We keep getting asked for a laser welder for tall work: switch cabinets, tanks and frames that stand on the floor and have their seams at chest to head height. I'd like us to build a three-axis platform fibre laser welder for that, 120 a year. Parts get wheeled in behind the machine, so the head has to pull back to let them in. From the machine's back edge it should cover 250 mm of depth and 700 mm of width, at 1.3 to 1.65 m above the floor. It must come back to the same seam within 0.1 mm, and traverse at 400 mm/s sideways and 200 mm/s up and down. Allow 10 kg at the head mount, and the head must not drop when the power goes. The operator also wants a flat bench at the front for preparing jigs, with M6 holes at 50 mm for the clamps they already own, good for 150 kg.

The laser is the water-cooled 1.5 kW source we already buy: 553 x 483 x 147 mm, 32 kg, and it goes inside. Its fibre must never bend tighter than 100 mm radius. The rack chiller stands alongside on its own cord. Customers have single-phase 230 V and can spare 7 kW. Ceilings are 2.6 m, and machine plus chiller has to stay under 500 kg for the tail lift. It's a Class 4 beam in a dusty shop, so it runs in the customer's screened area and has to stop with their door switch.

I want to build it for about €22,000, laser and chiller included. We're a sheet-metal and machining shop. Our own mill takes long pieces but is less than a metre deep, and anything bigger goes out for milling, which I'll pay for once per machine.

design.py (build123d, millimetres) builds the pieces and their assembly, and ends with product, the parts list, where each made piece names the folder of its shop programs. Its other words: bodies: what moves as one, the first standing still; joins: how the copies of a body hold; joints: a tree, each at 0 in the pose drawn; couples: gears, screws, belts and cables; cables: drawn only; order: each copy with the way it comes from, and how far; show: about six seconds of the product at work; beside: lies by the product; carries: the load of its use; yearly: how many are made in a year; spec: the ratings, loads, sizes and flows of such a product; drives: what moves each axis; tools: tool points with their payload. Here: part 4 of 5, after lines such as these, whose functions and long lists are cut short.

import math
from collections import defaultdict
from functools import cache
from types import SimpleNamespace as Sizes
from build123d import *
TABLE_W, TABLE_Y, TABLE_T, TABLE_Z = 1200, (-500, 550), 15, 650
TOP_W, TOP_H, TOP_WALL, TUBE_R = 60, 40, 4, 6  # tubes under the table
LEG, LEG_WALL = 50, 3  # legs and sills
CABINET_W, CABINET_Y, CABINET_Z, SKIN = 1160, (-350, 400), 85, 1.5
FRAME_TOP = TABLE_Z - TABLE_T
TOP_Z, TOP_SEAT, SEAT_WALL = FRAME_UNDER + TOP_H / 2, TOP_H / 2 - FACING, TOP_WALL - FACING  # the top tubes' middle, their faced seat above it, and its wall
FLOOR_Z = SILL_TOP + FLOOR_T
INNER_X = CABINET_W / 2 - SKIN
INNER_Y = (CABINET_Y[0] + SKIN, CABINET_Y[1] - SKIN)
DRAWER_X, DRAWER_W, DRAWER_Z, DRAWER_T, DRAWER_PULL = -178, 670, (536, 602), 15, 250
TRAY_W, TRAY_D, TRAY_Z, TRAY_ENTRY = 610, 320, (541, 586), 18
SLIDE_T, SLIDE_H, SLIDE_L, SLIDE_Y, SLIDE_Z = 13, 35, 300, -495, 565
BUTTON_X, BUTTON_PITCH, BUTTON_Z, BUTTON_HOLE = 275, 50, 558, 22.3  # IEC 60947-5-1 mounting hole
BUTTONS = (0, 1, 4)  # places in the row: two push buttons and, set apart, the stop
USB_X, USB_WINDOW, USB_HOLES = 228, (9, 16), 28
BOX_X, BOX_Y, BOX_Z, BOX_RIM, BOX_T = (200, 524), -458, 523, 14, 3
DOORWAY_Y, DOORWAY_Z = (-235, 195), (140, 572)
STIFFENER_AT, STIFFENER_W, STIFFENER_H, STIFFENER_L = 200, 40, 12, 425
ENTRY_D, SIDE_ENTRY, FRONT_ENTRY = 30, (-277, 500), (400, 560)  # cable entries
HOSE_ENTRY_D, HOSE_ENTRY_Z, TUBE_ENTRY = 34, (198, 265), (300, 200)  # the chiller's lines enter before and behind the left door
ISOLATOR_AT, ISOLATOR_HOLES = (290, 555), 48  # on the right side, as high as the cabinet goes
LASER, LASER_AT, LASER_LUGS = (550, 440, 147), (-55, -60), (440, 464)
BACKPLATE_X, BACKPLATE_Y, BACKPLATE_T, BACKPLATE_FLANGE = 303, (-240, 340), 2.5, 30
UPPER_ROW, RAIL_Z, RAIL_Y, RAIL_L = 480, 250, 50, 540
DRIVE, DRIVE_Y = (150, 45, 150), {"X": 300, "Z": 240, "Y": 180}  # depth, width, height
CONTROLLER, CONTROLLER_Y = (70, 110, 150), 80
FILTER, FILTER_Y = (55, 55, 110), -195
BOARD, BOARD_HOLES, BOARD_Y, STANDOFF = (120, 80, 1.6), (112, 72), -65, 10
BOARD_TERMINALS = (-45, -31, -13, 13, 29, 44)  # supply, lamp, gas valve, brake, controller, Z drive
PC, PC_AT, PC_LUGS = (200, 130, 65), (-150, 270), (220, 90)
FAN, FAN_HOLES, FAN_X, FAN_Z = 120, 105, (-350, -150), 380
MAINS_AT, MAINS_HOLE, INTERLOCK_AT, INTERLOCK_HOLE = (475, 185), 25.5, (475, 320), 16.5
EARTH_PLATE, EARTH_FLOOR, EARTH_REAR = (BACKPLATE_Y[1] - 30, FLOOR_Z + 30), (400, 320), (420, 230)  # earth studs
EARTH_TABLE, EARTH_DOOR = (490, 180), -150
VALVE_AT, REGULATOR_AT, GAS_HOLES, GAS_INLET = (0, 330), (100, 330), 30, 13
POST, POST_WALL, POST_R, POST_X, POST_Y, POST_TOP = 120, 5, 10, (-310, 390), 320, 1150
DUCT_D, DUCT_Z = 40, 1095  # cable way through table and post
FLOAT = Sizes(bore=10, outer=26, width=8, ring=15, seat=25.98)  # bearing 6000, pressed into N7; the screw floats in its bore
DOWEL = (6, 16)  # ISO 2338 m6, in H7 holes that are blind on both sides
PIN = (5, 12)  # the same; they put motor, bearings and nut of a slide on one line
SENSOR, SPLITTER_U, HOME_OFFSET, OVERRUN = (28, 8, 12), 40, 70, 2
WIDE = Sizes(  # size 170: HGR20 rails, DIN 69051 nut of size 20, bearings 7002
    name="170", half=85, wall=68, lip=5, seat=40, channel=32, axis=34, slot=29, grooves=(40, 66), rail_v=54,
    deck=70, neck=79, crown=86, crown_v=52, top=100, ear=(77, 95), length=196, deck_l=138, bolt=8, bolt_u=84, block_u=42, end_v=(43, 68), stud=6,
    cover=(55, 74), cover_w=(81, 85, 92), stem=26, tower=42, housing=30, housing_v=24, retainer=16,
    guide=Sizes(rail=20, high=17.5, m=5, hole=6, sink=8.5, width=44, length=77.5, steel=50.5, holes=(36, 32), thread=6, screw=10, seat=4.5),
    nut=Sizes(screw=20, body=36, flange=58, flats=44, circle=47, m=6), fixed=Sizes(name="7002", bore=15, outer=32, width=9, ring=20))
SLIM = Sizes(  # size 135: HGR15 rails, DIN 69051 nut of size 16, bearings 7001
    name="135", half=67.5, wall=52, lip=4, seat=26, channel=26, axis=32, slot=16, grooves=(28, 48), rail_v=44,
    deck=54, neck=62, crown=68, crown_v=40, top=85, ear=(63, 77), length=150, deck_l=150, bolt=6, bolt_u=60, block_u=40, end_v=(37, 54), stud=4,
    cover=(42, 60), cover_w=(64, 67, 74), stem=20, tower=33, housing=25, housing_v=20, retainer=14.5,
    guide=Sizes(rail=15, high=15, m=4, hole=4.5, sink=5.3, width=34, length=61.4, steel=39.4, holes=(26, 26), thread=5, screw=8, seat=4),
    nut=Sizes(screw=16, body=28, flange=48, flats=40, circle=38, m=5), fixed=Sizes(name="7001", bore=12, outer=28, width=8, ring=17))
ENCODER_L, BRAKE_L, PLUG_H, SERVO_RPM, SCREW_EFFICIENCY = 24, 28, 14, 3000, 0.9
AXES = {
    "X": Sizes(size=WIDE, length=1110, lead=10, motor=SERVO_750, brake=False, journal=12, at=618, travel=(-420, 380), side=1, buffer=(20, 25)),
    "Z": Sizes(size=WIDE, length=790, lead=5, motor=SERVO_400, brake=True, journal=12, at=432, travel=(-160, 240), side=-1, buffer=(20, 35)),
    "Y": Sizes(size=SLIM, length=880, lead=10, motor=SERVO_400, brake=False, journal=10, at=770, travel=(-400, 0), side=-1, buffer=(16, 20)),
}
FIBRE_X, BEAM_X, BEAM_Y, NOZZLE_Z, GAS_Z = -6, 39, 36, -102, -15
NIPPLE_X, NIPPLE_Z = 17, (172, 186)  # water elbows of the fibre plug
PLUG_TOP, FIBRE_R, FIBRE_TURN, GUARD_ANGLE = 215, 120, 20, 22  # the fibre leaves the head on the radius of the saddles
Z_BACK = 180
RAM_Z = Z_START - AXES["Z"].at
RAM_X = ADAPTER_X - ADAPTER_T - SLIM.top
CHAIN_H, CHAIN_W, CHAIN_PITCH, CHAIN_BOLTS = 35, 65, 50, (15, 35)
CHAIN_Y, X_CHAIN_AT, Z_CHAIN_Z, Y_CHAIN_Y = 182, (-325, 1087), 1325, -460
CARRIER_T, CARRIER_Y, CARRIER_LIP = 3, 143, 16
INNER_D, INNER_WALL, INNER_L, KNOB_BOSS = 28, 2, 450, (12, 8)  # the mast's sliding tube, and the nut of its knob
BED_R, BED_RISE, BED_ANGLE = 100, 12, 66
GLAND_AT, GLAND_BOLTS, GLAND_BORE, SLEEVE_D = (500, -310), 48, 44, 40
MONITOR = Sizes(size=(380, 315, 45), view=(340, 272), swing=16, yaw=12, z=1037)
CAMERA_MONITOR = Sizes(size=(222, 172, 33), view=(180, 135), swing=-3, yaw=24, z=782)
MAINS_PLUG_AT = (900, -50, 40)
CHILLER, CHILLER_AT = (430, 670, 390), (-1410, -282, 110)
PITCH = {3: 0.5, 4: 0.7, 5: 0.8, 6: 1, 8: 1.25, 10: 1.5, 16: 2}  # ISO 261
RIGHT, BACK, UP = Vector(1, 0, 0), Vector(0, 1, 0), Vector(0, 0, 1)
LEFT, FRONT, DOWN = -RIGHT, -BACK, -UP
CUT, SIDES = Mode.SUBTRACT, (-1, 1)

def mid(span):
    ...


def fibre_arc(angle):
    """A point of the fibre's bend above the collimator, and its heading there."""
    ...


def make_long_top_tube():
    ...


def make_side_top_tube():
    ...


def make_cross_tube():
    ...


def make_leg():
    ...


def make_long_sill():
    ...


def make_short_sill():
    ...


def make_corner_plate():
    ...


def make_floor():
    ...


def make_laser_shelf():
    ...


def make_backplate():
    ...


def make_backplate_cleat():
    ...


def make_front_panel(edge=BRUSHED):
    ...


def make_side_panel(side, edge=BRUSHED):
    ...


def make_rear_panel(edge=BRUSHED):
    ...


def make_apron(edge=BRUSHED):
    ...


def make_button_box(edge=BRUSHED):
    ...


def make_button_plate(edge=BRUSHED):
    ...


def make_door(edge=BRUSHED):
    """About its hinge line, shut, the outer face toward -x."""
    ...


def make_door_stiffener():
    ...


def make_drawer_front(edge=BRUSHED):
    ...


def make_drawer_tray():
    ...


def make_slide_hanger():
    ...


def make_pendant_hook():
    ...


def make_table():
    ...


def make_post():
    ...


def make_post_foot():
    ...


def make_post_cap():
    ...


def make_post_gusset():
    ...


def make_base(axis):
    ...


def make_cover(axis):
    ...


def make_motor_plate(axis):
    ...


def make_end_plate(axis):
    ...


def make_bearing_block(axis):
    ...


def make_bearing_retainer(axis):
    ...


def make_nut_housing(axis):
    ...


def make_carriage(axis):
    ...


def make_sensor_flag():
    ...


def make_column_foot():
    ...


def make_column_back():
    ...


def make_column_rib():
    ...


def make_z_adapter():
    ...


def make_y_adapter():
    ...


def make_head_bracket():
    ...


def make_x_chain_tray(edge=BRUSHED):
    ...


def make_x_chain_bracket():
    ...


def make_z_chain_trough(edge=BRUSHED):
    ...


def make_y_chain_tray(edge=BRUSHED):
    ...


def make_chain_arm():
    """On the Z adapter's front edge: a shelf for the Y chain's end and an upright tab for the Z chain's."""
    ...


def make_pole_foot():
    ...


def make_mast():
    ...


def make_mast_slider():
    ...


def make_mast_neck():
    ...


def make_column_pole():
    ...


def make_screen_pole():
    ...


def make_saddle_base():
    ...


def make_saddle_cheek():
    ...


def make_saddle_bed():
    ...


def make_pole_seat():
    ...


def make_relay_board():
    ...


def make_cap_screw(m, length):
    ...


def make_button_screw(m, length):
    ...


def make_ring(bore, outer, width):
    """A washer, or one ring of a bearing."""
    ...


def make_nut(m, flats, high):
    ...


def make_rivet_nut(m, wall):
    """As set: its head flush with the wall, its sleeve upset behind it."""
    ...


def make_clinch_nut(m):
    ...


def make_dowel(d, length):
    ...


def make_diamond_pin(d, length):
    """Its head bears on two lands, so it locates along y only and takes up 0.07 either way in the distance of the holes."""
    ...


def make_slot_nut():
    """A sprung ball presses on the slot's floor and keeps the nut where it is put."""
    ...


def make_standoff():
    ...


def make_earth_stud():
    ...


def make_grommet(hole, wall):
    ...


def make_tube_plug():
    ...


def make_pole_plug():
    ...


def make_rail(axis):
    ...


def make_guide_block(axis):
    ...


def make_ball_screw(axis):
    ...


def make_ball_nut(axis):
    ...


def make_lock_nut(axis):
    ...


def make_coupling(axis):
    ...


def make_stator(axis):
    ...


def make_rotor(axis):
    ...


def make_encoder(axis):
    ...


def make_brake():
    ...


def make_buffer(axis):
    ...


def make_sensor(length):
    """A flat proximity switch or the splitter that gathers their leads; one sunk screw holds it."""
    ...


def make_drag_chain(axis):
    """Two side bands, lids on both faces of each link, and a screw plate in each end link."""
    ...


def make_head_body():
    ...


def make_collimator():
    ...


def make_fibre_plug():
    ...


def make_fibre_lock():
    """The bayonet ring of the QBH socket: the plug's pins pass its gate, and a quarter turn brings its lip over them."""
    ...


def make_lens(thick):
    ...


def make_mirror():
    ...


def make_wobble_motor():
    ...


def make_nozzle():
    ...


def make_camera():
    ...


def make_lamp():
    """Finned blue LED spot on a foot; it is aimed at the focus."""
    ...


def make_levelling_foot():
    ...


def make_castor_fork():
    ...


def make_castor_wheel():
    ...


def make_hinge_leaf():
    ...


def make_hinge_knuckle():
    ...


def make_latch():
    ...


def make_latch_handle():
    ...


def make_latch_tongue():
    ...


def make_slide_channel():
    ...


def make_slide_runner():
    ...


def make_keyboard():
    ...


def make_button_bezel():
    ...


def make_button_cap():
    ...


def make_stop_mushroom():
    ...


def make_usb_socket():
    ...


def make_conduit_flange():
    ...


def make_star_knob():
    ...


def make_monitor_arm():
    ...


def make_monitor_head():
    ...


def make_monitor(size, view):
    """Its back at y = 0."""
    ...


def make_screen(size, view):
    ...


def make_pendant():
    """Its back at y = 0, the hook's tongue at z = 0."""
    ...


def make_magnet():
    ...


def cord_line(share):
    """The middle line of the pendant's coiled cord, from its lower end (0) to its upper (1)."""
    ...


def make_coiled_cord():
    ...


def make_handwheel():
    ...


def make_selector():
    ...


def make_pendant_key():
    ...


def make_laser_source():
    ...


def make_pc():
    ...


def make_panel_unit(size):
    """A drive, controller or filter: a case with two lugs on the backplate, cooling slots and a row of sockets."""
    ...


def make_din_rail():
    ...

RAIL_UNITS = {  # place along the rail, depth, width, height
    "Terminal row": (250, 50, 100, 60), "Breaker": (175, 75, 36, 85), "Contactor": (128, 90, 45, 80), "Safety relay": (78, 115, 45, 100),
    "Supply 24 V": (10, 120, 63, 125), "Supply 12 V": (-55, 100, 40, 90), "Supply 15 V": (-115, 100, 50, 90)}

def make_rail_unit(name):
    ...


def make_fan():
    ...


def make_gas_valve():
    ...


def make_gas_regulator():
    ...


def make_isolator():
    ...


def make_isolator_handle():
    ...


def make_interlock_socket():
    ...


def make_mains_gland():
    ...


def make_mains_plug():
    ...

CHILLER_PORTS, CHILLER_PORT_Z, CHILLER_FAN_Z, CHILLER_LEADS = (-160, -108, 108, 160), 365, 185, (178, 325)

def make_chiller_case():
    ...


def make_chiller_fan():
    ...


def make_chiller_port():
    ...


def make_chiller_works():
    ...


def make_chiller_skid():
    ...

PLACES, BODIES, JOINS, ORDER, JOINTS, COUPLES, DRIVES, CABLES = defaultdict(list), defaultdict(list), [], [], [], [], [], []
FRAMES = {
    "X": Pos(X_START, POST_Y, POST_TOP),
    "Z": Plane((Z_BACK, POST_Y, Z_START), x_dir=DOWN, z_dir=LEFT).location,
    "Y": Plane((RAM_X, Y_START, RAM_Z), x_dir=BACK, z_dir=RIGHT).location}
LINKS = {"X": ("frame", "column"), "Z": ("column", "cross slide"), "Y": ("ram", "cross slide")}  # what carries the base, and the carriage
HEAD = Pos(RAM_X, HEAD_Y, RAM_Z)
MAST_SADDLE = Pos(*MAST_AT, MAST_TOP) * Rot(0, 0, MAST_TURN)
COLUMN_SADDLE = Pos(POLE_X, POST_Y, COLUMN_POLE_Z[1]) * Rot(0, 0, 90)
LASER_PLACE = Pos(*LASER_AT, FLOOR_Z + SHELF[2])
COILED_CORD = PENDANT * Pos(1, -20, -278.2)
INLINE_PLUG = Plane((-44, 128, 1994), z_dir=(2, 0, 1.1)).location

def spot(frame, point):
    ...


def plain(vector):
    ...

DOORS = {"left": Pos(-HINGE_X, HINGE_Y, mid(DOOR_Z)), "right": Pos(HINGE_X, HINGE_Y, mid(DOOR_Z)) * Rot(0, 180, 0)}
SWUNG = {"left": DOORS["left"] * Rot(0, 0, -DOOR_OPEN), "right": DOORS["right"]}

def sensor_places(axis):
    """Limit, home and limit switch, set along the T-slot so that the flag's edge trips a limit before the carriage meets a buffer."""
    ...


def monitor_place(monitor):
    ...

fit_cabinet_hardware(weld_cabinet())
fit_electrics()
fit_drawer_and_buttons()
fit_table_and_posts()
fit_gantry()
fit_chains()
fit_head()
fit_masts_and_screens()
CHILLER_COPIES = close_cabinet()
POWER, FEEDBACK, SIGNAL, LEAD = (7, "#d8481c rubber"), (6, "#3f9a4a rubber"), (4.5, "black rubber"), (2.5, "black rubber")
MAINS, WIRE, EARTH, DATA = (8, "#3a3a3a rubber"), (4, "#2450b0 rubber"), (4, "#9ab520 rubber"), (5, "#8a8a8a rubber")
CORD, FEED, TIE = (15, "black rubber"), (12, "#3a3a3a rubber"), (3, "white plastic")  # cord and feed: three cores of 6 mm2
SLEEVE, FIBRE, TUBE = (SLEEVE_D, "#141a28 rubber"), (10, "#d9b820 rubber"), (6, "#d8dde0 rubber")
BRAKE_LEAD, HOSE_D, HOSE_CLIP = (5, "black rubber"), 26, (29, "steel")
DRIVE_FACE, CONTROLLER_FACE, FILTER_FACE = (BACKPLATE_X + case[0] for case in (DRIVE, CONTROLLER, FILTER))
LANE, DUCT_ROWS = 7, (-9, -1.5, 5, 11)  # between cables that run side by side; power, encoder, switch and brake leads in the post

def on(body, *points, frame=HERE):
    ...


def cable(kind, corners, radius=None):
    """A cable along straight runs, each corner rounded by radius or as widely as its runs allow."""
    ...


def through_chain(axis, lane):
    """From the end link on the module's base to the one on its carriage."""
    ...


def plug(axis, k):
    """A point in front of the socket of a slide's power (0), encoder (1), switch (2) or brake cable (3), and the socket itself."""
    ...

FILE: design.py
def lay_axis_cables():
    for i, axis in ((1, "X"), (0, "Z"), (-1, "Y")):
        for k, kind in enumerate([POWER, FEEDBACK, SIGNAL] + [BRAKE_LEAD] * AXES[axis].brake):
            x, y, low, high = POST_X[0] + 9 * i, POST_Y + DUCT_ROWS[k], 520 + 9 * i, DUCT_Z + 9 * i
            out = DRIVE_FACE + 40 + 9 * k
            if k == 3:
                relay = board_terminal(3)
                way = [relay, relay + DOWN * 45, (out, relay.Y, relay.Z - 45)]
            else:
                way = [(DRIVE_FACE, DRIVE_Y[axis], UPPER_ROW + (15, 45, -45)[k])]
            way += [(out, tuple(way[0])[1], low), (out, y + 50, low), (x + 170, y + 50, low), (x + 90, y, low), (x, y, low), (x, y, high)]
            end = plug(axis, k)
            if axis == "X":
                near = end[0][1]
                cable(kind, way + [(near.X, y, high), (near.X, near.Y, high)] + end)
                continue
            lane = LANE * (k + 3 * i)
            turn = X_CHAIN_AT[0] - 100 + lane
            way += [(turn, y, high), (turn, CHAIN_Y + lane, X_CHAIN_AT[1] + CHAIN_H / 2)] + through_chain("X", lane)
            level, rise = way[-1][1].Z, Z_BACK - CARRIER_T - CHAIN_H / 2
            way += on("column", (rise - 12, CHAIN_Y + lane, level), (rise - 12, CHAIN_Y + lane, level + 45))
            if axis == "Z":
                side, near = rise - 2 + LANE * (0, 1, 2, -1)[k], end[0][1]
                way += on("column", (side, 224, Z_CHAIN_Z - 15), (side, 224, near.Z - 5 * (k != 2)))
                cable(kind, way + on("column", *[(195, 260, near.Z), (195, near.Y, near.Z)] * (k == 2)) + end[k != 2:])
                continue
            way += on("column", (rise, CHAIN_Y + lane, Z_CHAIN_Z - 15)) + through_chain("Z", lane)
            drop, back = way[-1][1], through_chain("Y", 2 * LANE * (k - 1))[::-1]
            entry = back[0][1]
            way += on("cross slide", (drop.X, drop.Y, entry.Z))
            rest = on("cross slide", (entry.X, entry.Y - 75 + 10 * k, entry.Z)) + back
            rest += on("ram", (entry.X, end[0][1].Y, back[-1][1].Z), (RAM_X + 72, end[0][1].Y, RAM_Z + 50), (RAM_X + 72, end[0][1].Y, end[0][1].Z)) * (k == 2) + end
            if k == 1:  # the encoder lead is parted by a plug in its slack loop
                cable(kind, way + on("cross slide", (-10, 125, 1876), (-85, 120, 1885), (-100, 124, 1955)) + on("cross slide", (0, 0, -25), (0, 0, 0), frame=INLINE_PLUG), 60)
                cable((16, "white plastic"), on("cross slide", (0, 0, 0), (0, 0, 62), frame=INLINE_PLUG))  # the mated plug
                cable((6, "black rubber"), on("cross slide", (0, 0, 62), (0, 0, 88), frame=INLINE_PLUG) + on("cross slide", (50, 110, 1990), (-35, 75, 1955)) + rest, 60)
            else:
                cable(kind, way + on("cross slide", (drop.X - 5, entry.Y - 75 + 10 * k, entry.Z)) + rest)


def lay_switch_leads():
    for axis, a in AXES.items():
        v, w, first = a.side * (a.size.half + 3), a.size.slot, SPLITTER_U + SENSOR[0] / 2 + 4
        for k, middle in enumerate(sensor_places(axis)):
            u, port, lane = middle - SENSOR[0] / 2, w + 3 * k - 3, w + 6 + 3 * k
            way = [(u, w), (u - 8, w), (u - 28, lane), (first + 35, lane), (first + 10, port), (first, port)]
            cable(LEAD, on(LINKS[axis][0], *((u, v, w) for u, w in way), frame=FRAMES[axis]))


def terminal(name, s, k=0):
    """A screw terminal on top of (1) or under (-1) a unit on the rail."""
    y, deep, _, high = RAIL_UNITS[name]
    return Vector(BACKPLATE_X + 0.5 * deep, y + 9 * k, RAIL_Z + s * high / 2)


def under(case, y, k=0):
    return Vector(BACKPLATE_X + case[0] - 16, y + 10 * k, UPPER_ROW - case[2] / 2)


def board_terminal(k):
    return Vector(BACKPLATE_X + STANDOFF + BOARD[2] + 2.5, BOARD_Y + BOARD_TERMINALS[k], UPPER_ROW - BOARD[1] / 2 + 3)


def lay_cabinet_wiring():
    def jumper(kind, a, b, z):
        cable(kind, [a, (a.X, a.Y, z), (b.X, b.Y, z), b])

    row, lane = "Terminal row", mid((RAIL_Z + 65, UPPER_ROW - 80))
    for k, name in enumerate(("Supply 24 V", "Supply 12 V", "Supply 15 V")):
        jumper(MAINS, terminal(row, -1, k - 5), terminal(name, -1), RAIL_Z - 92 - 8 * k)
    jumper(FEED, terminal("Breaker", 1), terminal(row, 1), lane - 25)
    jumper(MAINS, terminal(row, 1, -2), under(FILTER, FILTER_Y, -1), lane - 20)
    jumper(MAINS, under(FILTER, FILTER_Y, 1), terminal("Contactor", 1, -2), lane - 10)
    for k, y in enumerate(DRIVE_Y.values()):
        jumper(POWER, terminal("Contactor", 1, 1 - k), under(DRIVE, y), lane - 15 + 8 * k)
        cable(DATA, [(CONTROLLER_FACE, CONTROLLER_Y + 10 + 14 * k, UPPER_ROW - 15), (DRIVE_FACE + 45 - 7 * k, CONTROLLER_Y + 10 + 14 * k, UPPER_ROW - 15),
                     (DRIVE_FACE + 45 - 7 * k, y, UPPER_ROW - 15), (DRIVE_FACE, y, UPPER_ROW - 15)])
    jumper(WIRE, terminal("Supply 24 V", 1, 1), under(CONTROLLER, CONTROLLER_Y, -1), lane)
    jumper(WIRE, terminal("Supply 24 V", 1, 2), terminal("Safety relay", 1, -2), lane - 15)
    jumper(WIRE, terminal("Safety relay", -1, 2), terminal("Contactor", -1, -1), RAIL_Z - 70)  # coil
    jumper(WIRE, terminal("Safety relay", -1, 1), terminal("Contactor", -1, 1), RAIL_Z - 78)  # mirror contact, in the reset loop
    jumper(WIRE, terminal("Safety relay", 1, -1), board_terminal(0), lane + 5)
    jumper(WIRE, terminal("Safety relay", 1), under(CONTROLLER, CONTROLLER_Y, 3), lane + 5)  # stop input
    for k, y in enumerate(DRIVE_Y.values()):  # both STO channels of each drive
        jumper(SIGNAL, terminal("Safety relay", 1, k) + RIGHT * 16, under(DRIVE, y, 1.4), lane + 27 - 6 * k)
    jumper(WIRE, under(CONTROLLER, CONTROLLER_Y, -4), board_terminal(4), lane + 20)
    jumper(DATA, under(CONTROLLER, CONTROLLER_Y, -2.5), terminal("Supply 15 V", 1, 2), lane - 4)
    jumper(WIRE, board_terminal(5), under(DRIVE, DRIVE_Y["Z"], -1.4), lane + 12)  # the drive's brake output
    for s, b in zip(SIDES, (terminal("Contactor", 1, 2), terminal("Safety relay", 1, 2))):  # the area's warning lamp; its door switch, stop and reset
        x, z = INTERLOCK_AT[0] + 3 * s, INTERLOCK_AT[1]
        cable(SIGNAL, [(x, CABINET_Y[1] - 12, z), (x, BACKPLATE_Y[1], z), (x, b.Y, b.Z + 25), b + UP * 25, b])
    x, z, b = INTERLOCK_AT[0], INTERLOCK_AT[1] + 5, under(CONTROLLER, CONTROLLER_Y, -1.75)  # program start
    cable(SIGNAL, [(x, CABINET_Y[1] - 12, z), (x, BACKPLATE_Y[1], z), (x, b.Y, b.Z - 25), b + DOWN * 25, b])
    plate, floor, panel = Vector(BACKPLATE_X + 2.5, *EARTH_PLATE), Vector(*EARTH_FLOOR, FLOOR_Z + 2.5), Vector(EARTH_REAR[0], INNER_Y[1] - 2.5, EARTH_REAR[1])
    jumper(EARTH, terminal(row, -1, 5), plate + UP * 5, RAIL_Z - 52)
    cable(EARTH, [plate + DOWN * 5, (plate.X, plate.Y, floor.Z), floor + LEFT * 40, floor + LEFT * 5])
    cable(EARTH, [floor + BACK * 5, floor + BACK * 30, (panel.X, panel.Y, floor.Z + 25), panel + DOWN * 5])
    table = Vector(*EARTH_TABLE, FRAME_TOP - 2.5)
    cable(EARTH, [floor + RIGHT * 5, (table.X + 36, table.Y, floor.Z), table + RIGHT * 36, table + RIGHT * 5])
    for s, side in zip(SIDES, DOORS):  # a strap with a loop at each door's hinge
        strap = on(f"{side} door", *((STIFFENER_H + SKIN + x, y - STIFFENER_AT, -s * EARTH_DOOR) for x, y in ((2.5, 5), (2.5, 30), (22, 120))), frame=SWUNG[side])
        cable(EARTH, strap + [(s * (INNER_X - 25), DOORWAY_Y[1] - 25, 260), (s * (INNER_X - 70), 344, floor.Z + 4), (floor.X + s * 60, 344, floor.Z + 4), floor + (s * 4, 3, 0)])

    rear, inside = BACKPLATE_Y[1] + 20, INNER_Y[1]
    (mx, mz), switch = MAINS_AT, Vector(INNER_X - 24, ISOLATOR_AT[0], ISOLATOR_AT[1] - 30)
    cable(CORD, [MAINS_PLUG_AT, Vector(MAINS_PLUG_AT) + LEFT * 60, (720, -20, 8), (mx, 70, 8), (mx, 500, 8), (mx, 500, mz), (mx, inside - 20, mz),
                 (mx, switch.Y + 15, mz), switch + (0, 15, -120), switch + BACK * 15])
    a = terminal("Breaker", -1)
    cable(FEED, [switch + FRONT * 15, switch + (0, -15, -120), (mx, a.Y, a.Z - 38), a + DOWN * 38, a], 3 * FEED[0])

    def behind(a, z):
        """From a terminal round the backplate's rear edge."""
        return [a, (a.X, a.Y, z), (a.X, rear, z), (BACKPLATE_X - 45, rear, z)]

    def to_laser(kind, a, z, y, k):
        socket = spot(LASER_PLACE, (-LASER[0] / 2 - 15, y, 40))
        cable(kind, behind(a, z) + [(BACKPLATE_X - 60, 250, 235 + 10 * k), (socket.X - 50, 250, 235 + 10 * k), (socket.X - 50, socket.Y, socket.Z), socket])

    to_laser(FEED, terminal(row, -1, 1), FLOOR_Z + 14, 100, 0)
    to_laser(WIRE, terminal("Safety relay", -1), FLOOR_Z + 24, 145, 1)
    to_laser(DATA, under(CONTROLLER, CONTROLLER_Y, 2), lane + 18, 155, 2)
    port = lambda k: Vector(PC_AT[0] - PC[0] / 2, PC_AT[1] - 50 + 14 * k, FLOOR_Z + 30)
    for k, (kind, a) in enumerate(((DATA, under(CONTROLLER, CONTROLLER_Y, 4)), (WIRE, terminal("Supply 12 V", 1)))):
        b = port(3 + 2 * k) + RIGHT * PC[0]
        cable(kind, behind(a, lane + 24 - 30 * k) + [(BACKPLATE_X - 60, b.Y, lane), (b.X + 70, b.Y, b.Z), b])
    for k, x in enumerate(FAN_X):
        cable(WIRE, behind(terminal("Supply 24 V", 1, -k - 1), lane + 4 + 5 * k) + [(BACKPLATE_X - 70, rear - 20, FAN_Z + 95), (x, inside - 20, FAN_Z + 95), (x, inside - 20, FAN_Z + FAN / 2)])
    (vx, vz), rx = VALVE_AT, REGULATOR_AT[0]
    cable(WIRE, behind(board_terminal(2), lane + 26) + [(BACKPLATE_X - 80, rear, vz + 90), (vx, inside - 14, vz + 90), (vx, inside - 14, vz + 56)])
    cable(TUBE, [(rx, inside - 16.5, vz), (rx, inside - 60, vz), (vx + 45, inside - 60, vz), (vx + 45, inside - 14, vz), (vx + 15, inside - 14, vz)])

    for k in (*BUTTONS, 5):  # two buttons, the stop, the USB socket
        x, z = FRONT_ENTRY[0] + 6 * (k % 3 - 1), FRONT_ENTRY[1] + 6 * (k // 3 - 0.5)
        start = (USB_X, BOX_Y + 30, BUTTON_Z) if k == 5 else (BUTTON_X + k * BUTTON_PITCH, BOX_Y - SKIN + 40, BUTTON_Z)
        way = [start, (start[0], BOX_Y + 60, BUTTON_Z), (x, CABINET_Y[0] - 22, z), (x, CABINET_Y[0] + 45, z)]
        if k < 3:
            y = CONTROLLER_Y - 42 + 10 * k
            way += [(CONTROLLER_FACE + 40, y, z), (CONTROLLER_FACE + 40, y, UPPER_ROW + 45), (CONTROLLER_FACE, y, UPPER_ROW + 45)]
        elif k < 5:
            b = terminal("Safety relay", -1, -0.9) + LEFT * 12 * (4 - k)
            way += [(474 - 6 * k, -200, 480), (474 - 6 * k, b.Y, b.Z - 54 + 6 * k), (b.X, b.Y, b.Z - 54 + 6 * k), b]
        else:
            b = port(1) + RIGHT * PC[0]
            way += [(250, -265, 500), (250, b.Y, 400), (b.X + 70, b.Y, b.Z), b]
        cable(SIGNAL, way)
    x, y, z = DRAWER_X, TABLE_Y[0] - DRAWER_T + SKIN + TRAY_D, SLIDE_Z
    cable(SIGNAL, on("drawer", (x, TABLE_Y[0] - DRAWER_T + 160, z - 14), (x, y - 100, z - 14), (x, y - 40, z), (x, y + 40, z))
          + [(x, y + 470, z - 10), (x - 60, y + 480, 400), (port(0).X - 45, port(0).Y, 380), port(0) + LEFT * 45, port(0)], 60)

    def through_side(k):
        y, z = SIDE_ENTRY[0] + 7 * (k % 2 - 0.5), SIDE_ENTRY[1] + 6 * (k // 2 - 1)
        return [(-TABLE_W / 2 - 18, y, z), (-INNER_X + 55, y, z)]

    for k, (monitor, x) in enumerate(((MONITOR, -100), (MONITOR, -85), (CAMERA_MONITOR, -60), (CAMERA_MONITOR, 65))):
        way = on("frame", (x, 0, -0.3 * monitor.size[1]), (x, 25, -0.3 * monitor.size[1]), frame=monitor_place(monitor)[2])
        way += [[(-625, -115, 830), (-622, -205, 690), (-630, -330, 680)], [(-612, -110, 830), (-610, -200, 690), (-622, -330, 680)],
                [(-590, -190, 700), (-588, -330, 672)], [(-468, -150, 700), (-470, -230, 675), (-560, -380, 668)]][k]
        way += [(-618 - k, -430 + 6 * k, 680), (-618, -380 + 6 * k, 540)] + through_side(k)
        b, z = terminal("Supply 12 V", 1, k - 2), lane - 26 + 4 * k
        supply, video = [(-300, -278, 470 + 4 * k), (b.X, -278, 470 + 4 * k), (b.X, -278, z), (b.X, b.Y, z), b], [(-470, 200, 420), port(2 + k) + LEFT * 90, port(2 + k)]
        cable((6 - k // 2 - k // 3, "black rubber"), way + (supply if k % 2 else video), 80)

    cable(SIGNAL, [spot(COILED_CORD, cord_line(1)), (-612, -470, 635), (-622, -400, 600)] + through_side(4)
          + [(-300, -262, 500), (CONTROLLER_FACE + 60, -262, 500), (CONTROLLER_FACE + 60, CONTROLLER_Y - 40, UPPER_ROW + 15), (CONTROLLER_FACE, CONTROLLER_Y - 40, UPPER_ROW + 15)])

    mouth = Vector(230, GLAND_AT[1], 400)  # where fibre, water, gas and the head's leads enter the sleeve
    into = lambda y, z: [mouth + (-110, y, z), mouth + (0, y, z)]
    outlet = spot(LASER_PLACE, (-LASER[0] / 2 - 25, 180, 110))
    cable(FIBRE, [outlet, (-560, outlet.Y, outlet.Z), (-560, -300, 380), *into(0, 0)], 200)
    cable(TUBE, [(vx - 15, inside - 14, vz), (vx - 60, inside - 14, vz), (vx - 60, -250, 380), *into(11, 5)], 60)
    for k, a in enumerate((terminal("Supply 15 V", 1), board_terminal(1))):
        cable(WIRE, [a, (a.X, a.Y, lane + 10 * k), (a.X, -262, lane + 10 * k), (60, -250, lane + 10 * k), *into(10 - 5 * k, -5 - 6 * k)])
    cable(DATA, [port(7), port(7) + LEFT * 60, (-330, 230, 400), (-100, -280, 420), *into(0, 12)])
    return mouth, into


def over_saddle(body, place):
    r, half = BED_R + SLEEVE_D / 2 + 1, math.radians(BED_ANGLE / 4)
    return on(body, *((s * r * math.tan(half), 0, BED_RISE - BED_R + r) for s in SIDES), frame=place)


def tie_sleeve(body, place):
    """A cable tie round the sleeve at each end of a saddle."""
    r, half = SLEEVE_D / 2 + 2, BED_ANGLE / 2
    for s in SIDES:
        ring = place * Pos(0, 0, BED_RISE - BED_R) * Rot(0, s * half, 0) * Pos(s * 16, 0, BED_R + SLEEVE_D / 2 + 1)
        cable(TIE, on(body, (0, -r, 0), (0, -r, r), (0, r, r), (0, r, -r), (0, -r, -r), (-3 * s, -r, 0), frame=ring), r)

def lay_sleeve_and_hoses(mouth, into):
    # 1230 mm of it hangs between the saddles' ties and 1130 between column and head; on FIBRE_R the ends of travel take up 1110 and 1000
    slope = lambda body, place, u: on(body, (u, 0, 33 - (abs(u) - 36) * math.tan(math.radians(BED_ANGLE / 2))), frame=place)
    (top, away), socket = fibre_arc(90), Vector(FIBRE_X, BEAM_Y, 0)
    end = socket + top
    cable(SLEEVE, [mouth, (*GLAND_AT, mouth.Z), (*GLAND_AT, 800), (545, -305, 1060), (551, -300, 1250), (562, -298, 1420)]
          + slope("frame", MAST_SADDLE, -130) + over_saddle("frame", MAST_SADDLE) + slope("frame", MAST_SADDLE, 105)
          + on("column", (490, 300, 1565), (330, 385, 1700), (210, 200, 1960)) + slope("column", COLUMN_SADDLE, -125) + over_saddle("column", COLUMN_SADDLE) + slope("column", COLUMN_SADDLE, 125)
          + on("column", (350, 510, 1980)) + on("cross slide", (345, 740, 1800)) + on("ram", (150, 880, 1900)) + on("ram", end + away * 130, end, frame=HEAD), 200)
    tie_sleeve("frame", MAST_SADDLE)
    tie_sleeve("column", COLUMN_SADDLE)
    head = lambda *points: on("ram", *points, frame=HEAD)
    cable(FIBRE, head(end, end - away * FIBRE_R * math.tan(math.radians(45 - GUARD_ANGLE / 2)), socket + fibre_arc(GUARD_ANGLE)[0]), FIBRE_R)
    rear = 2 * BEAM_Y + 16
    inlet, outlet = (socket + (s * NIPPLE_X, 0, NIPPLE_Z[1]) for s in SIDES)  # the water cools the fibre plug, then the head
    cable(TUBE, head(end + LEFT * 12, (inlet.X, inlet.Y, end.Z), inlet), FIBRE_R)
    cable(TUBE, head(outlet, outlet + UP * 40, (12, rear + 35, outlet.Z + 40), (0, rear + 35, 30), (0, rear, 30)))
    for k, (x, z) in enumerate(((20, 30), (BEAM_X, GAS_Z), (FIBRE_X, 0)), 1):  # water return, gas, wobble motors
        start = end + (8 * k - 12, 0, -10)
        cable(TUBE if k < 3 else SIGNAL, head(start, start + (0, -25, -8), (x + 12, rear + 35 + 4 * k, 120), (x, rear + 35 + 4 * k, z), (x, rear + (k == 3), z)))
    cable(SIGNAL, head(end + (12, 0, 2), (BEAM_X, BEAM_Y, 290), (BEAM_X, BEAM_Y, 150)))
    cable(SIGNAL, head(end + (14, 0, -4), (60, BEAM_Y + 20, 280), (120, BEAM_Y, 20), (104, BEAM_Y, -13)))

    chiller = Pos(*CHILLER_AT)
    port = lambda k, *ahead: on("frame", *((CHILLER_PORTS[k], -32 - a, CHILLER_PORT_Z) for a in (0, *ahead)), frame=chiller)
    floor_runs = ([(-1440, -590, 400), (-1500, -800, 13), (-1080, -640, 13), (-750, -310, 105)],
                  [(-1400, -600, 350), (-1400, -730, 13), (-1080, -560, 13), (-800, -310, 115)])
    for k, (finish, y, (x0, x1)) in enumerate((("#b01c2c rubber", -90, (-510, -435)), ("black rubber", 0, (-475, -470)))):
        entry, nipple = Vector(-INNER_X, SIDE_ENTRY[0], HOSE_ENTRY_Z[k]), spot(LASER_PLACE, (-LASER[0] / 2 - 35, y, 35))
        cable((HOSE_D, finish), port(2 + k, 50) + floor_runs[k] + [entry + LEFT * 45, entry + LEFT * 4, (x0, entry.Y, entry.Z), (x1, nipple.Y, nipple.Z), nipple], 200)
        for ends in (port(2 + k, 10), [nipple, nipple + LEFT * 10]):
            cable(HOSE_CLIP, ends)

    def behind_door(k):
        y, z = TUBE_ENTRY[0] - LANE * k, TUBE_ENTRY[1]
        return [(-780, y, 20), (-650, y, z), (-INNER_X, y, z), (-470, y, z), (-470, 60 - LANE * k, 420)]

    for k in range(2):  # the optics circuit
        cable(TUBE, port(k, 70) + [(-1480, -480 - 10 * k, 200), (-1350, -500 - 10 * k, 4), (-1080, -400 - 10 * k, 4), (-1000, 100 - 10 * k, 4),
                                   *behind_door(k), (-150, -290, 400), *into(-11, 5 - 10 * k)], 120)
    lead = lambda s: on("frame", *((s * CHILLER_LEADS[0], y, CHILLER_LEADS[1]) for y in (-32, -80)), frame=chiller)
    alarm = Vector(CONTROLLER_FACE, CONTROLLER_Y - 25, UPPER_ROW + 15)
    cable(SIGNAL, lead(-1) + [(-1560, -470, 150), (-1350, -470, 3), (-1050, -430, 3), (-930, 60, 3), *behind_door(-1),
                              (-300, -255, 515), (alarm.X + 70, -255, 515), alarm + RIGHT * 70, alarm], 120)
    cable((11, "black rubber"), lead(1) + [(-1170, -400, 170), (-1060, -380, 70), (-980, -250, 6), (-800, -120, 6), (-700, 480, 6)], 200)


lay_axis_cables()
lay_switch_leads()
lay_sleeve_and_hoses(*lay_cabinet_wiring())


if __name__ == "__main__":
    assembly = Compound(children=[
        *[place * make_long_top_tube() for place in PLACES["Long top tube"]],  # Long top tube
        *[place * make_side_top_tube() for place in PLACES["Side top tube"]],  # Side top tube
        *[place * make_cross_tube() for place in PLACES["Cross tube"]],  # Cross tube
        *[place * make_leg() for place in PLACES["Leg"]],  # Leg
        *[place * make_long_sill() for place in PLACES["Long sill"]],  # Long sill
        *[place * make_short_sill() for place in PLACES["Short sill"]],  # Short sill
        *[place * make_corner_plate() for place in PLACES["Corner plate"]],  # Corner plate
        *[place * make_floor() for place in PLACES["Floor"]],  # Floor
        *[place * make_laser_shelf() for place in PLACES["Laser shelf"]],  # Laser shelf
        *[place * make_backplate() for place in PLACES["Backplate"]],  # Backplate
        *[place * make_backplate_cleat() for place in PLACES["Backplate cleat"]],  # Backplate cleat
        *[place * make_front_panel() for place in PLACES["Front panel"]],  # Front panel
        *[place * make_side_panel("left") for place in PLACES["Side panel"]],  # Side panel
        *[place * make_side_panel("right") for place in PLACES["Right side panel"]],  # Right side panel
        *[place * make_rear_panel() for place in PLACES["Rear panel"]],  # Rear panel
        *[place * make_apron() for place in PLACES["Apron"]],  # Apron
        *[place * make_button_box() for place in PLACES["Button box"]],  # Button box
        *[place * make_button_plate() for place in PLACES["Button plate"]],  # Button plate
        *[place * make_door() for place in PLACES["Door"]],  # Door
        *[place * make_door_stiffener() for place in PLACES["Door stiffener"]],  # Door stiffener
        *[place * make_drawer_front() for place in PLACES["Drawer front"]],  # Drawer front
        *[place * make_drawer_tray() for place in PLACES["Drawer tray"]],  # Drawer tray
        *[place * make_slide_hanger() for place in PLACES["Slide hanger"]],  # Slide hanger
        *[place * make_pendant_hook() for place in PLACES["Pendant hook"]],  # Pendant hook
        *[place * make_table() for place in PLACES["Table"]],  # Table
        *[place * make_post() for place in PLACES["Post"]],  # Post
        *[place * make_post_foot() for place in PLACES["Post foot"]],  # Post foot
        *[place * make_post_cap() for place in PLACES["Post cap"]],  # Post cap
        *[place * make_post_gusset() for place in PLACES["Post gusset"]],  # Post gusset
        *[place * make_base("X") for place in PLACES["X base"]],  # X base
        *[place * make_cover("X") for place in PLACES["X cover"]],  # X cover
        *[place * make_motor_plate("X") for place in PLACES["X motor plate"]],  # X motor plate
        *[place * make_base("Z") for place in PLACES["Z base"]],  # Z base
        *[place * make_cover("Z") for place in PLACES["Z cover"]],  # Z cover
        *[place * make_motor_plate("Z") for place in PLACES["Z motor plate"]],  # Z motor plate
        *[place * make_base("Y") for place in PLACES["Y base"]],  # Y base
        *[place * make_cover("Y") for place in PLACES["Y cover"]],  # Y cover
        *[place * make_motor_plate("Y") for place in PLACES["Y motor plate"]],  # Y motor plate
        *[place * make_end_plate("X") for place in PLACES["End plate 170"]],  # End plate 170
        *[place * make_bearing_block("X") for place in PLACES["Bearing block 170"]],  # Bearing block 170
        *[place * make_bearing_retainer("X") for place in PLACES["Bearing retainer 170"]],  # Bearing retainer 170
        *[place * make_nut_housing("X") for place in PLACES["Nut housing 170"]],  # Nut housing 170
        *[place * make_carriage("X") for place in PLACES["Carriage 170"]],  # Carriage 170
        *[place * make_end_plate("Y") for place in PLACES["End plate 135"]],  # End plate 135
        *[place * make_bearing_block("Y") for place in PLACES["Bearing block 135"]],  # Bearing block 135
        *[place * make_bearing_retainer("Y") for place in PLACES["Bearing retainer 135"]],  # Bearing retainer 135
        *[place * make_nut_housing("Y") for place in PLACES["Nut housing 135"]],  # Nut housing 135
        *[place * make_carriage("Y") for place in PLACES["Carriage 135"]],  # Carriage 135
        *[place * make_sensor_flag() for place in PLACES["Sensor flag"]],  # Sensor flag
        *[place * make_column_foot() for place in PLACES["Column foot"]],  # Column foot
        *[place * make_column_back() for place in PLACES["Column back"]],  # Column back
        *[place * make_column_rib() for place in PLACES["Column rib"]],  # Column rib
        *[place * make_z_adapter() for place in PLACES["Z adapter"]],  # Z adapter
        *[place * make_y_adapter() for place in PLACES["Y adapter"]],  # Y adapter
        *[place * make_head_bracket() for place in PLACES["Head bracket"]],  # Head bracket
        *[place * make_pole_seat() for place in PLACES["Pole seat"]],  # Pole seat
        *[place * make_x_chain_tray() for place in PLACES["X chain tray"]],  # X chain tray
        *[place * make_x_chain_bracket() for place in PLACES["X chain bracket"]],  # X chain bracket
        *[place * make_z_chain_trough() for place in PLACES["Z chain trough"]],  # Z chain trough
        *[place * make_y_chain_tray() for place in PLACES["Y chain tray"]],  # Y chain tray
        *[place * make_chain_arm() for place in PLACES["Chain arm"]],  # Chain arm
        *[place * make_pole_foot() for place in PLACES["Pole foot"]],  # Pole foot
        *[place * make_mast() for place in PLACES["Mast"]],  # Mast
        *[place * make_mast_slider() for place in PLACES["Mast slider"]],  # Mast slider
        *[place * make_mast_neck() for place in PLACES["Mast neck"]],  # Mast neck
        *[place * make_column_pole() for place in PLACES["Column pole"]],  # Column pole
        *[place * make_screen_pole() for place in PLACES["Screen pole"]],  # Screen pole
        *[place * make_saddle_base() for place in PLACES["Saddle base"]],  # Saddle base
        *[place * make_saddle_cheek() for place in PLACES["Saddle cheek"]],  # Saddle cheek
        *[place * make_saddle_bed() for place in PLACES["Saddle bed"]],  # Saddle bed
        *[place * make_relay_board() for place in PLACES["Relay board"]],  # Relay board
        *[place * make_rail("X") for place in PLACES["X rail"]],  # X rail
        *[place * make_ball_screw("X") for place in PLACES["X ball screw"]],  # X ball screw
        *[place * make_ball_nut("X") for place in PLACES["X ball nut"]],  # X ball nut
        *[place * make_coupling("X") for place in PLACES["X coupling"]],  # X coupling
        *[place * make_stator("X") for place in PLACES["X motor stator"]],  # X motor stator
        *[place * make_rotor("X") for place in PLACES["X motor rotor"]],  # X motor rotor
        *[place * make_encoder("X") for place in PLACES["X encoder"]],  # X encoder
        *[place * make_rail("Z") for place in PLACES["Z rail"]],  # Z rail
        *[place * make_ball_screw("Z") for place in PLACES["Z ball screw"]],  # Z ball screw
        *[place * make_ball_nut("Z") for place in PLACES["Z ball nut"]],  # Z ball nut
        *[place * make_coupling("Z") for place in PLACES["Z coupling"]],  # Z coupling
        *[place * make_stator("Z") for place in PLACES["Z motor stator"]],  # Z motor stator
        *[place * make_rotor("Z") for place in PLACES["Z motor rotor"]],  # Z motor rotor
        *[place * make_encoder("Z") for place in PLACES["Z encoder"]],  # Z encoder
        *[place * make_rail("Y") for place in PLACES["Y rail"]],  # Y rail
        *[place * make_ball_screw("Y") for place in PLACES["Y ball screw"]],  # Y ball screw
        *[place * make_ball_nut("Y") for place in PLACES["Y ball nut"]],  # Y ball nut
        *[place * make_coupling("Y") for place in PLACES["Y coupling"]],  # Y coupling
        *[place * make_stator("Y") for place in PLACES["Y motor stator"]],  # Y motor stator
        *[place * make_rotor("Y") for place in PLACES["Y motor rotor"]],  # Y motor rotor
        *[place * make_encoder("Y") for place in PLACES["Y encoder"]],  # Y encoder
        *[place * make_brake() for place in PLACES["Z brake"]],  # Z brake
        *[place * make_guide_block("X") for place in PLACES["Guide block 20"]],  # Guide block 20
        *[place * make_ring(WIDE.fixed.ring + 0.05, WIDE.fixed.outer, WIDE.fixed.width) for place in PLACES["Bearing 7002 outer ring"]],  # Bearing 7002 outer ring
        *[place * make_ring(WIDE.fixed.bore, WIDE.fixed.ring, WIDE.fixed.width) for place in PLACES["Bearing 7002 inner ring"]],  # Bearing 7002 inner ring
        *[place * make_lock_nut("X") for place in PLACES["Lock nut M15"]],  # Lock nut M15
        *[place * make_guide_block("Y") for place in PLACES["Guide block 15"]],  # Guide block 15
        *[place * make_ring(SLIM.fixed.ring + 0.05, SLIM.fixed.outer, SLIM.fixed.width) for place in PLACES["Bearing 7001 outer ring"]],  # Bearing 7001 outer ring
        *[place * make_ring(SLIM.fixed.bore, SLIM.fixed.ring, SLIM.fixed.width) for place in PLACES["Bearing 7001 inner ring"]],  # Bearing 7001 inner ring
        *[place * make_lock_nut("Y") for place in PLACES["Lock nut M12"]],  # Lock nut M12
        *[place * make_ring(FLOAT.ring + 0.15, FLOAT.outer, FLOAT.width) for place in PLACES["Floating bearing outer ring"]],  # Floating bearing outer ring
        *[place * make_ring(FLOAT.bore, FLOAT.ring + 0.1, FLOAT.width) for place in PLACES["Floating bearing inner ring"]],  # Floating bearing inner ring
        *[place * make_buffer("X") for place in PLACES["Buffer"]],  # Buffer
        *[place * make_buffer("Z") for place in PLACES["Z buffer"]],  # Z buffer
        *[place * make_buffer("Y") for place in PLACES["Y buffer"]],  # Y buffer
        *[place * make_sensor(SENSOR[0]) for place in PLACES["Proximity switch"]],  # Proximity switch
        *[place * make_sensor(SENSOR[0] + 8) for place in PLACES["Switch splitter"]],  # Switch splitter
        *[place * make_slot_nut() for place in PLACES["Slot nut"]],  # Slot nut
        *[place * make_drag_chain("X") for place in PLACES["X drag chain"]],  # X drag chain
        *[place * make_drag_chain("Z") for place in PLACES["Z drag chain"]],  # Z drag chain
        *[place * make_drag_chain("Y") for place in PLACES["Y drag chain"]],  # Y drag chain
        *[place * make_head_body() for place in PLACES["Head body"]],  # Head body
        *[place * make_collimator() for place in PLACES["Collimator"]],  # Collimator
        *[place * make_lens(5) for place in PLACES["Collimator lens"]],  # Collimator lens
        *[place * make_lens(6) for place in PLACES["Focus lens"]],  # Focus lens
        *[place * make_lens(2) for place in PLACES["Protective window"]],  # Protective window
        *[place * make_mirror() for place in PLACES["Wobble mirror"]],  # Wobble mirror
        *[place * make_wobble_motor() for place in PLACES["Wobble motor"]],  # Wobble motor
        *[place * make_nozzle() for place in PLACES["Nozzle"]],  # Nozzle
        *[place * make_camera() for place in PLACES["Camera"]],  # Camera
        *[place * make_lamp() for place in PLACES["Blue lamp"]],  # Blue lamp
        *[place * make_fibre_plug() for place in PLACES["Fibre plug"]],  # Fibre plug
        *[place * make_fibre_lock() for place in PLACES["Fibre lock"]],  # Fibre lock
        *[place * make_levelling_foot() for place in PLACES["Levelling foot"]],  # Levelling foot
        *[place * make_nut(16, 24, 14.8) for place in PLACES["Foot nut"]],  # Foot nut
        *[place * make_ring(10.5, 20, 2) for place in PLACES["Washer M10"]],  # Washer M10
        *[place * make_dowel(*DOWEL) for place in PLACES["Dowel"]],  # Dowel
        *[place * make_dowel(*PIN) for place in PLACES["Locating pin"]],  # Locating pin
        *[place * make_diamond_pin(*DOWEL) for place in PLACES["Diamond pin"]],  # Diamond pin
        *[place * make_diamond_pin(*PIN) for place in PLACES["Small diamond pin"]],  # Small diamond pin
        *[place * make_castor_fork() for place in PLACES["Castor fork"]],  # Castor fork
        *[place * make_castor_wheel() for place in PLACES["Castor wheel"]],  # Castor wheel
        *[place * make_tube_plug() for place in PLACES["Tube plug"]],  # Tube plug
        *[place * make_pole_plug() for place in PLACES["Pole plug"]],  # Pole plug
        *[place * make_grommet(ENTRY_D, SKIN) for place in PLACES["Panel grommet"]],  # Panel grommet
        *[place * make_grommet(HOSE_ENTRY_D, SKIN) for place in PLACES["Hose grommet"]],  # Hose grommet
        *[place * make_grommet(DUCT_D + 6, POST_WALL) for place in PLACES["Post grommet"]],  # Post grommet
        *[place * make_grommet(DUCT_D, TABLE_T) for place in PLACES["Table grommet"]],  # Table grommet
        *[place * make_grommet(TRAY_ENTRY, SKIN) for place in PLACES["Tray grommet"]],  # Tray grommet
        *[place * make_hinge_leaf() for place in PLACES["Hinge leaf"]],  # Hinge leaf
        *[place * make_hinge_knuckle() for place in PLACES["Hinge knuckle"]],  # Hinge knuckle
        *[place * make_latch() for place in PLACES["Latch"]],  # Latch
        *[place * make_latch_handle() for place in PLACES["Latch handle"]],  # Latch handle
        *[place * make_latch_tongue() for place in PLACES["Latch tongue"]],  # Latch tongue
        *[place * make_slide_channel() for place in PLACES["Slide channel"]],  # Slide channel
        *[place * make_slide_runner() for place in PLACES["Slide runner"]],  # Slide runner
        *[place * make_keyboard() for place in PLACES["Keyboard"]],  # Keyboard
        *[place * make_button_bezel() for place in PLACES["Push button"]],  # Push button
        *[place * make_button_cap() for place in PLACES["Button cap"]],  # Button cap
        *[place * make_button_bezel() for place in PLACES["Stop switch"]],  # Stop switch
        *[place * make_stop_mushroom() for place in PLACES["Stop mushroom"]],  # Stop mushroom
        *[place * make_nut(22, 26, 4) for place in PLACES["Button nut"]],  # Button nut
        *[place * make_usb_socket() for place in PLACES["USB socket"]],  # USB socket
        *[place * make_conduit_flange() for place in PLACES["Conduit flange"]],  # Conduit flange
        *[place * make_star_knob() for place in PLACES["Star knob"]],  # Star knob
        *[place * make_monitor_arm() for place in PLACES["Monitor arm"]],  # Monitor arm
        *[place * make_monitor_head() for place in PLACES["Monitor head"]],  # Monitor head
        *[place * make_monitor(MONITOR.size, MONITOR.view) for place in PLACES["Monitor"]],  # Monitor
        *[place * make_screen(MONITOR.size, MONITOR.view) for place in PLACES["Monitor screen"]],  # Monitor screen
        *[place * make_monitor(CAMERA_MONITOR.size, CAMERA_MONITOR.view) for place in PLACES["Camera monitor"]],  # Camera monitor
        *[place * make_screen(CAMERA_MONITOR.size, CAMERA_MONITOR.view) for place in PLACES["Camera monitor screen"]],  # Camera monitor screen
        *[place * make_coiled_cord() for place in PLACES["Coiled cord"]],  # Coiled cord
        *[place * make_magnet() for place in PLACES["Pendant magnet"]],  # Pendant magnet
        *[place * make_pendant() for place in PLACES["Pendant"]],  # Pendant
        *[place * make_handwheel() for place in PLACES["Handwheel"]],  # Handwheel
        *[place * make_selector() for place in PLACES["Selector knob"]],  # Selector knob
        *[place * make_pendant_key() for place in PLACES["Pendant key"]],  # Pendant key
        *[place * make_laser_source() for place in PLACES["Laser source"]],  # Laser source
        *[place * make_pc() for place in PLACES["Industrial PC"]],  # Industrial PC
        *[place * make_panel_unit(DRIVE) for place in PLACES["Servo drive 750 W"]],  # Servo drive 750 W
        *[place * make_panel_unit(DRIVE) for place in PLACES["Servo drive 400 W"]],  # Servo drive 400 W
        *[place * make_panel_unit(CONTROLLER) for place in PLACES["Motion controller"]],  # Motion controller
        *[place * make_panel_unit(FILTER) for place in PLACES["Mains filter"]],  # Mains filter
        *[place * make_din_rail() for place in PLACES["DIN rail"]],  # DIN rail
        *[place * make_rail_unit("Breaker") for place in PLACES["Breaker"]],  # Breaker
        *[place * make_rail_unit("Terminal row") for place in PLACES["Terminal row"]],  # Terminal row
        *[place * make_rail_unit("Contactor") for place in PLACES["Contactor"]],  # Contactor
        *[place * make_rail_unit("Safety relay") for place in PLACES["Safety relay"]],  # Safety relay
        *[place * make_rail_unit("Supply 24 V") for place in PLACES["Supply 24 V"]],  # Supply 24 V
        *[place * make_rail_unit("Supply 12 V") for place in PLACES["Supply 12 V"]],  # Supply 12 V
        *[place * make_rail_unit("Supply 15 V") for place in PLACES["Supply 15 V"]],  # Supply 15 V
        *[place * make_earth_stud() for place in PLACES["Earth stud"]],  # Earth stud
        *[place * make_nut(5, 8, 4.7) for place in PLACES["Earth nut"]],  # Earth nut
        *[place * make_rivet_nut(8, SEAT_WALL) for place in PLACES["Table rivet nut"]],  # Table rivet nut
        *[place * make_rivet_nut(5, TOP_WALL) for place in PLACES["Backplate rivet nut"]],  # Backplate rivet nut
        *[place * make_rivet_nut(5, LEG_WALL) for place in PLACES["Panel rivet nut"]],  # Panel rivet nut
        *[place * make_clinch_nut(3) for place in PLACES["Clinch nut M3"]],  # Clinch nut M3
        *[place * make_clinch_nut(4) for place in PLACES["Clinch nut M4"]],  # Clinch nut M4
        *[place * make_clinch_nut(5) for place in PLACES["Clinch nut M5"]],  # Clinch nut M5
        *[place * make_nut(4, 7, 5) for place in PLACES["Chain nut"]],  # Chain nut
        *[place * make_ring(6, *KNOB_BOSS) for place in PLACES["Knob nut"]],  # Knob nut
        *[place * make_mains_plug() for place in PLACES["Mains plug"]],  # Mains plug
        *[place * make_standoff() for place in PLACES["Standoff"]],  # Standoff
        *[place * make_fan() for place in PLACES["Cabinet fan"]],  # Cabinet fan
        *[place * make_gas_valve() for place in PLACES["Gas valve"]],  # Gas valve
        *[place * make_gas_regulator() for place in PLACES["Gas regulator"]],  # Gas regulator
        *[place * make_isolator() for place in PLACES["Isolator"]],  # Isolator
        *[place * make_isolator_handle() for place in PLACES["Isolator handle"]],  # Isolator handle
        *[place * make_interlock_socket() for place in PLACES["Interlock socket"]],  # Interlock socket
        *[place * make_nut(16, 20, 4) for place in PLACES["Socket nut"]],  # Socket nut
        *[place * make_mains_gland() for place in PLACES["Mains gland"]],  # Mains gland
        *[place * make_nut(25, 32, 6) for place in PLACES["Gland nut"]],  # Gland nut
        *[place * make_chiller_case() for place in PLACES["Chiller case"]],  # Chiller case
        *[place * make_chiller_works() for place in PLACES["Chiller works"]],  # Chiller works
        *[place * make_chiller_fan() for place in PLACES["Chiller fan"]],  # Chiller fan
        *[place * make_chiller_port() for place in PLACES["Chiller port"]],  # Chiller port
        *[place * make_chiller_skid() for place in PLACES["Chiller skid"]],  # Chiller skid
        *[place * make_button_screw(3, 6) for place in PLACES["Button screw M3x6"]],  # Button screw M3x6
        *[place * make_button_screw(3, 8) for place in PLACES["Button screw M3x8"]],  # Button screw M3x8
        *[place * make_button_screw(3, 10) for place in PLACES["Button screw M3x10"]],  # Button screw M3x10
        *[place * make_button_screw(4, 6) for place in PLACES["Button screw M4x6"]],  # Button screw M4x6
        *[place * make_button_screw(4, 8) for place in PLACES["Button screw M4x8"]],  # Button screw M4x8
        *[place * make_button_screw(4, 10) for place in PLACES["Button screw M4x10"]],  # Button screw M4x10
        *[place * make_button_screw(4, 12) for place in PLACES["Button screw M4x12"]],  # Button screw M4x12
        *[place * make_button_screw(4, 16) for place in PLACES["Button screw M4x16"]],  # Button screw M4x16
        *[place * make_button_screw(5, 10) for place in PLACES["Button screw M5x10"]],  # Button screw M5x10
        *[place * make_button_screw(5, 16) for place in PLACES["Button screw M5x16"]],  # Button screw M5x16
        *[place * make_button_screw(6, 12) for place in PLACES["Button screw M6x12"]],  # Button screw M6x12
        *[place * make_button_screw(8, 16) for place in PLACES["Button screw M8x16"]],  # Button screw M8x16
        *[place * make_cap_screw(4, 8) for place in PLACES["Cap screw M4x8"]],  # Cap screw M4x8
        *[place * make_cap_screw(4, 10) for place in PLACES["Cap screw M4x10"]],  # Cap screw M4x10
        *[place * make_cap_screw(4, 12) for place in PLACES["Cap screw M4x12"]],  # Cap screw M4x12
        *[place * make_cap_screw(4, 16) for place in PLACES["Cap screw M4x16"]],  # Cap screw M4x16
        *[place * make_cap_screw(4, 20) for place in PLACES["Cap screw M4x20"]],  # Cap screw M4x20
        *[place * make_cap_screw(5, 10) for place in PLACES["Cap screw M5x10"]],  # Cap screw M5x10
        *[place * make_cap_screw(5, 12) for place in PLACES["Cap screw M5x12"]],  # Cap screw M5x12
        *[place * make_cap_screw(5, 16) for place in PLACES["Cap screw M5x16"]],  # Cap screw M5x16
        *[place * make_cap_screw(5, 20) for place in PLACES["Cap screw M5x20"]],  # Cap screw M5x20
        *[place * make_cap_screw(6, 16) for place in PLACES["Cap screw M6x16"]],  # Cap screw M6x16
        *[place * make_cap_screw(6, 20) for place in PLACES["Cap screw M6x20"]],  # Cap screw M6x20
        *[place * make_cap_screw(6, 25) for place in PLACES["Cap screw M6x25"]],  # Cap screw M6x25
        *[place * make_cap_screw(8, 25) for place in PLACES["Cap screw M8x25"]],  # Cap screw M8x25
        *[place * make_cap_screw(8, 35) for place in PLACES["Cap screw M8x35"]],  # Cap screw M8x35
        *[place * make_cap_screw(10, 30) for place in PLACES["Cap screw M10x30"]],  # Cap screw M10x30
    ])


# ================================================================ the product
def made(folder, material, finish):
    return {"folder": folder, "material": material, "finish": finish}


def bought(what, finish, grams, **more):
    return {"bought": what, "finish": finish, "grams": grams, **more}


def threads(male, d, points, way, length, pitch=None):
    return [{"male": male, "d": d, "pitch": pitch or PITCH[d], "from": plain(p), "to": plain(Vector(p) + way * length)} for p in points]


IVORY, SILVER, RED, DARK_RED, BLACK = "#dcdbd0 paint", "#c9cbcc paint", "#7c1420 paint", "#4c1220 paint", "black plastic"
MOTORS = {axis: f"AC servo motor 230 V {a.motor.watts} W, {SERVO_RPM} rpm, 17-bit encoder" + ", 24 V brake" * a.brake for axis, a in AXES.items()}
BALL_SCREWS = {axis: f"ball screw {a.size.nut.screw} x {a.lead}, C5, with flanged nut and machined ends" for axis, a in AXES.items()}
GUIDES = {size: f"linear guide HGR{size} with HGH{size}CA blocks" for size in (15, 20)}
WELDING_HEAD = "wobble laser welding head for 2 kW, QBH, lenses 100 and 200, with camera"
WATER_CHILLER = "rack water chiller 230 V, two circuits, on its shipping skid"
MAIN_SWITCH = "rotary main switch 230 V 40 A, padlockable"

PIECES = {
    "Long top tube": made("long_top_tube", "mild steel S235", IVORY),
    "Side top tube": made("side_top_tube", "mild steel S235", IVORY),
    "Cross tube": made("cross_tube", "mild steel S235", IVORY),
    "Leg": made("leg", "mild steel S235", IVORY),
    "Long sill": made("long_sill", "mild steel S235", IVORY),
    "Short sill": made("short_sill", "mild steel S235", IVORY),
    "Corner plate": made("corner_plate", "mild steel S235", IVORY),
    "Floor": made("floor", "mild steel S235", IVORY),
    "Laser shelf": made("laser_shelf", "steel DC01", IVORY),
    "Backplate": made("backplate", "galvanised steel DX51D", "zinc steel"),
    "Backplate cleat": made("backplate_cleat", "galvanised steel DX51D", "zinc steel"),
    "Front panel": made("front_panel", "steel DC01", IVORY),
    "Side panel": made("side_panel", "steel DC01", IVORY),
    "Right side panel": made("right_side_panel", "steel DC01", IVORY),
    "Rear panel": made("rear_panel", "steel DC01", IVORY),
    "Apron": made("apron", "steel DC01", IVORY),
    "Button box": made("button_box", "steel DC01", IVORY),
    "Button plate": made("button_plate", "steel DC01", IVORY),
    "Door": made("door", "steel DC01", IVORY),
    "Door stiffener": made("door_stiffener", "steel DC01", IVORY),
    "Drawer front": made("drawer_front", "steel DC01", RED),
    "Drawer tray": made("drawer_tray", "steel DC01", RED),
    "Slide hanger": made("slide_hanger", "mild steel S235", IVORY),
    "Pendant hook": made("pendant_hook", "steel DC01", "black paint"),
    "Table": made("table", "aluminium 6061-T6", "aluminium"),
    "Post": made("post", "mild steel S235", IVORY),
    "Post foot": made("post_foot", "mild steel S235", IVORY),
    "Post cap": made("post_cap", "mild steel S235", IVORY),
    "Post gusset": made("post_gusset", "mild steel S235", IVORY),
    "X base": made("x_base", "aluminium 6063-T6", "aluminium"),
    "X cover": made("x_cover", "aluminium 6063-T6", "aluminium"),
    "X motor plate": made("x_motor_plate", "aluminium 6061-T6", DARK_RED),
    "Z base": made("z_base", "aluminium 6063-T6", "aluminium"),
    "Z cover": made("z_cover", "aluminium 6063-T6", "aluminium"),
    "Z motor plate": made("z_motor_plate", "aluminium 6061-T6", DARK_RED),
    "Y base": made("y_base", "aluminium 6063-T6", "aluminium"),
    "Y cover": made("y_cover", "aluminium 6063-T6", "aluminium"),
    "Y motor plate": made("y_motor_plate", "aluminium 6061-T6", DARK_RED),
    "End plate 170": made("end_plate_170", "aluminium 6061-T6", DARK_RED),
    "Bearing block 170": made("bearing_block_170", "aluminium 6061-T6", "aluminium"),
    "Bearing retainer 170": made("bearing_retainer_170", "mild steel S235", "zinc steel"),
    "Nut housing 170": made("nut_housing_170", "aluminium 6061-T6", "aluminium"),
    "Carriage 170": made("carriage_170", "aluminium 6061-T6", "aluminium"),
    "End plate 135": made("end_plate_135", "aluminium 6061-T6", DARK_RED),
    "Bearing block 135": made("bearing_block_135", "aluminium 6061-T6", "aluminium"),
    "Bearing retainer 135": made("bearing_retainer_135", "mild steel S235", "zinc steel"),
    "Nut housing 135": made("nut_housing_135", "aluminium 6061-T6", "aluminium"),
    "Carriage 135": made("carriage_135", "aluminium 6061-T6", "aluminium"),
    "Sensor flag": made("sensor_flag", "steel DC01", "zinc steel"),
    "Column foot": made("column_foot", "aluminium 6061-T6", "aluminium"),
    "Column back": made("column_back", "aluminium 6061-T6", "aluminium"),
    "Column rib": made("column_rib", "aluminium 6061-T6", "aluminium"),
    "Z adapter": made("z_adapter", "aluminium 6061-T6", "aluminium"),
    "Y adapter": made("y_adapter", "aluminium 6061-T6", "aluminium"),
    "Head bracket": made("head_bracket", "aluminium 6061-T6", "aluminium"),
    "Pole seat": made("pole_seat", "aluminium 6061-T6", "aluminium"),
    "X chain tray": made("x_chain_tray", "mild steel S235", IVORY),
    "X chain bracket": made("x_chain_bracket", "mild steel S235", IVORY),
    "Z chain trough": made("z_chain_trough", "mild steel S235", IVORY),
    "Y chain tray": made("y_chain_tray", "steel DC01", IVORY),
    "Chain arm": made("chain_arm", "mild steel S235", IVORY),
    "Pole foot": made("pole_foot", "mild steel S235", SILVER),
    "Mast": made("mast", "mild steel S235", SILVER),

    "Mast slider": made("mast_slider", "mild steel S235", SILVER),
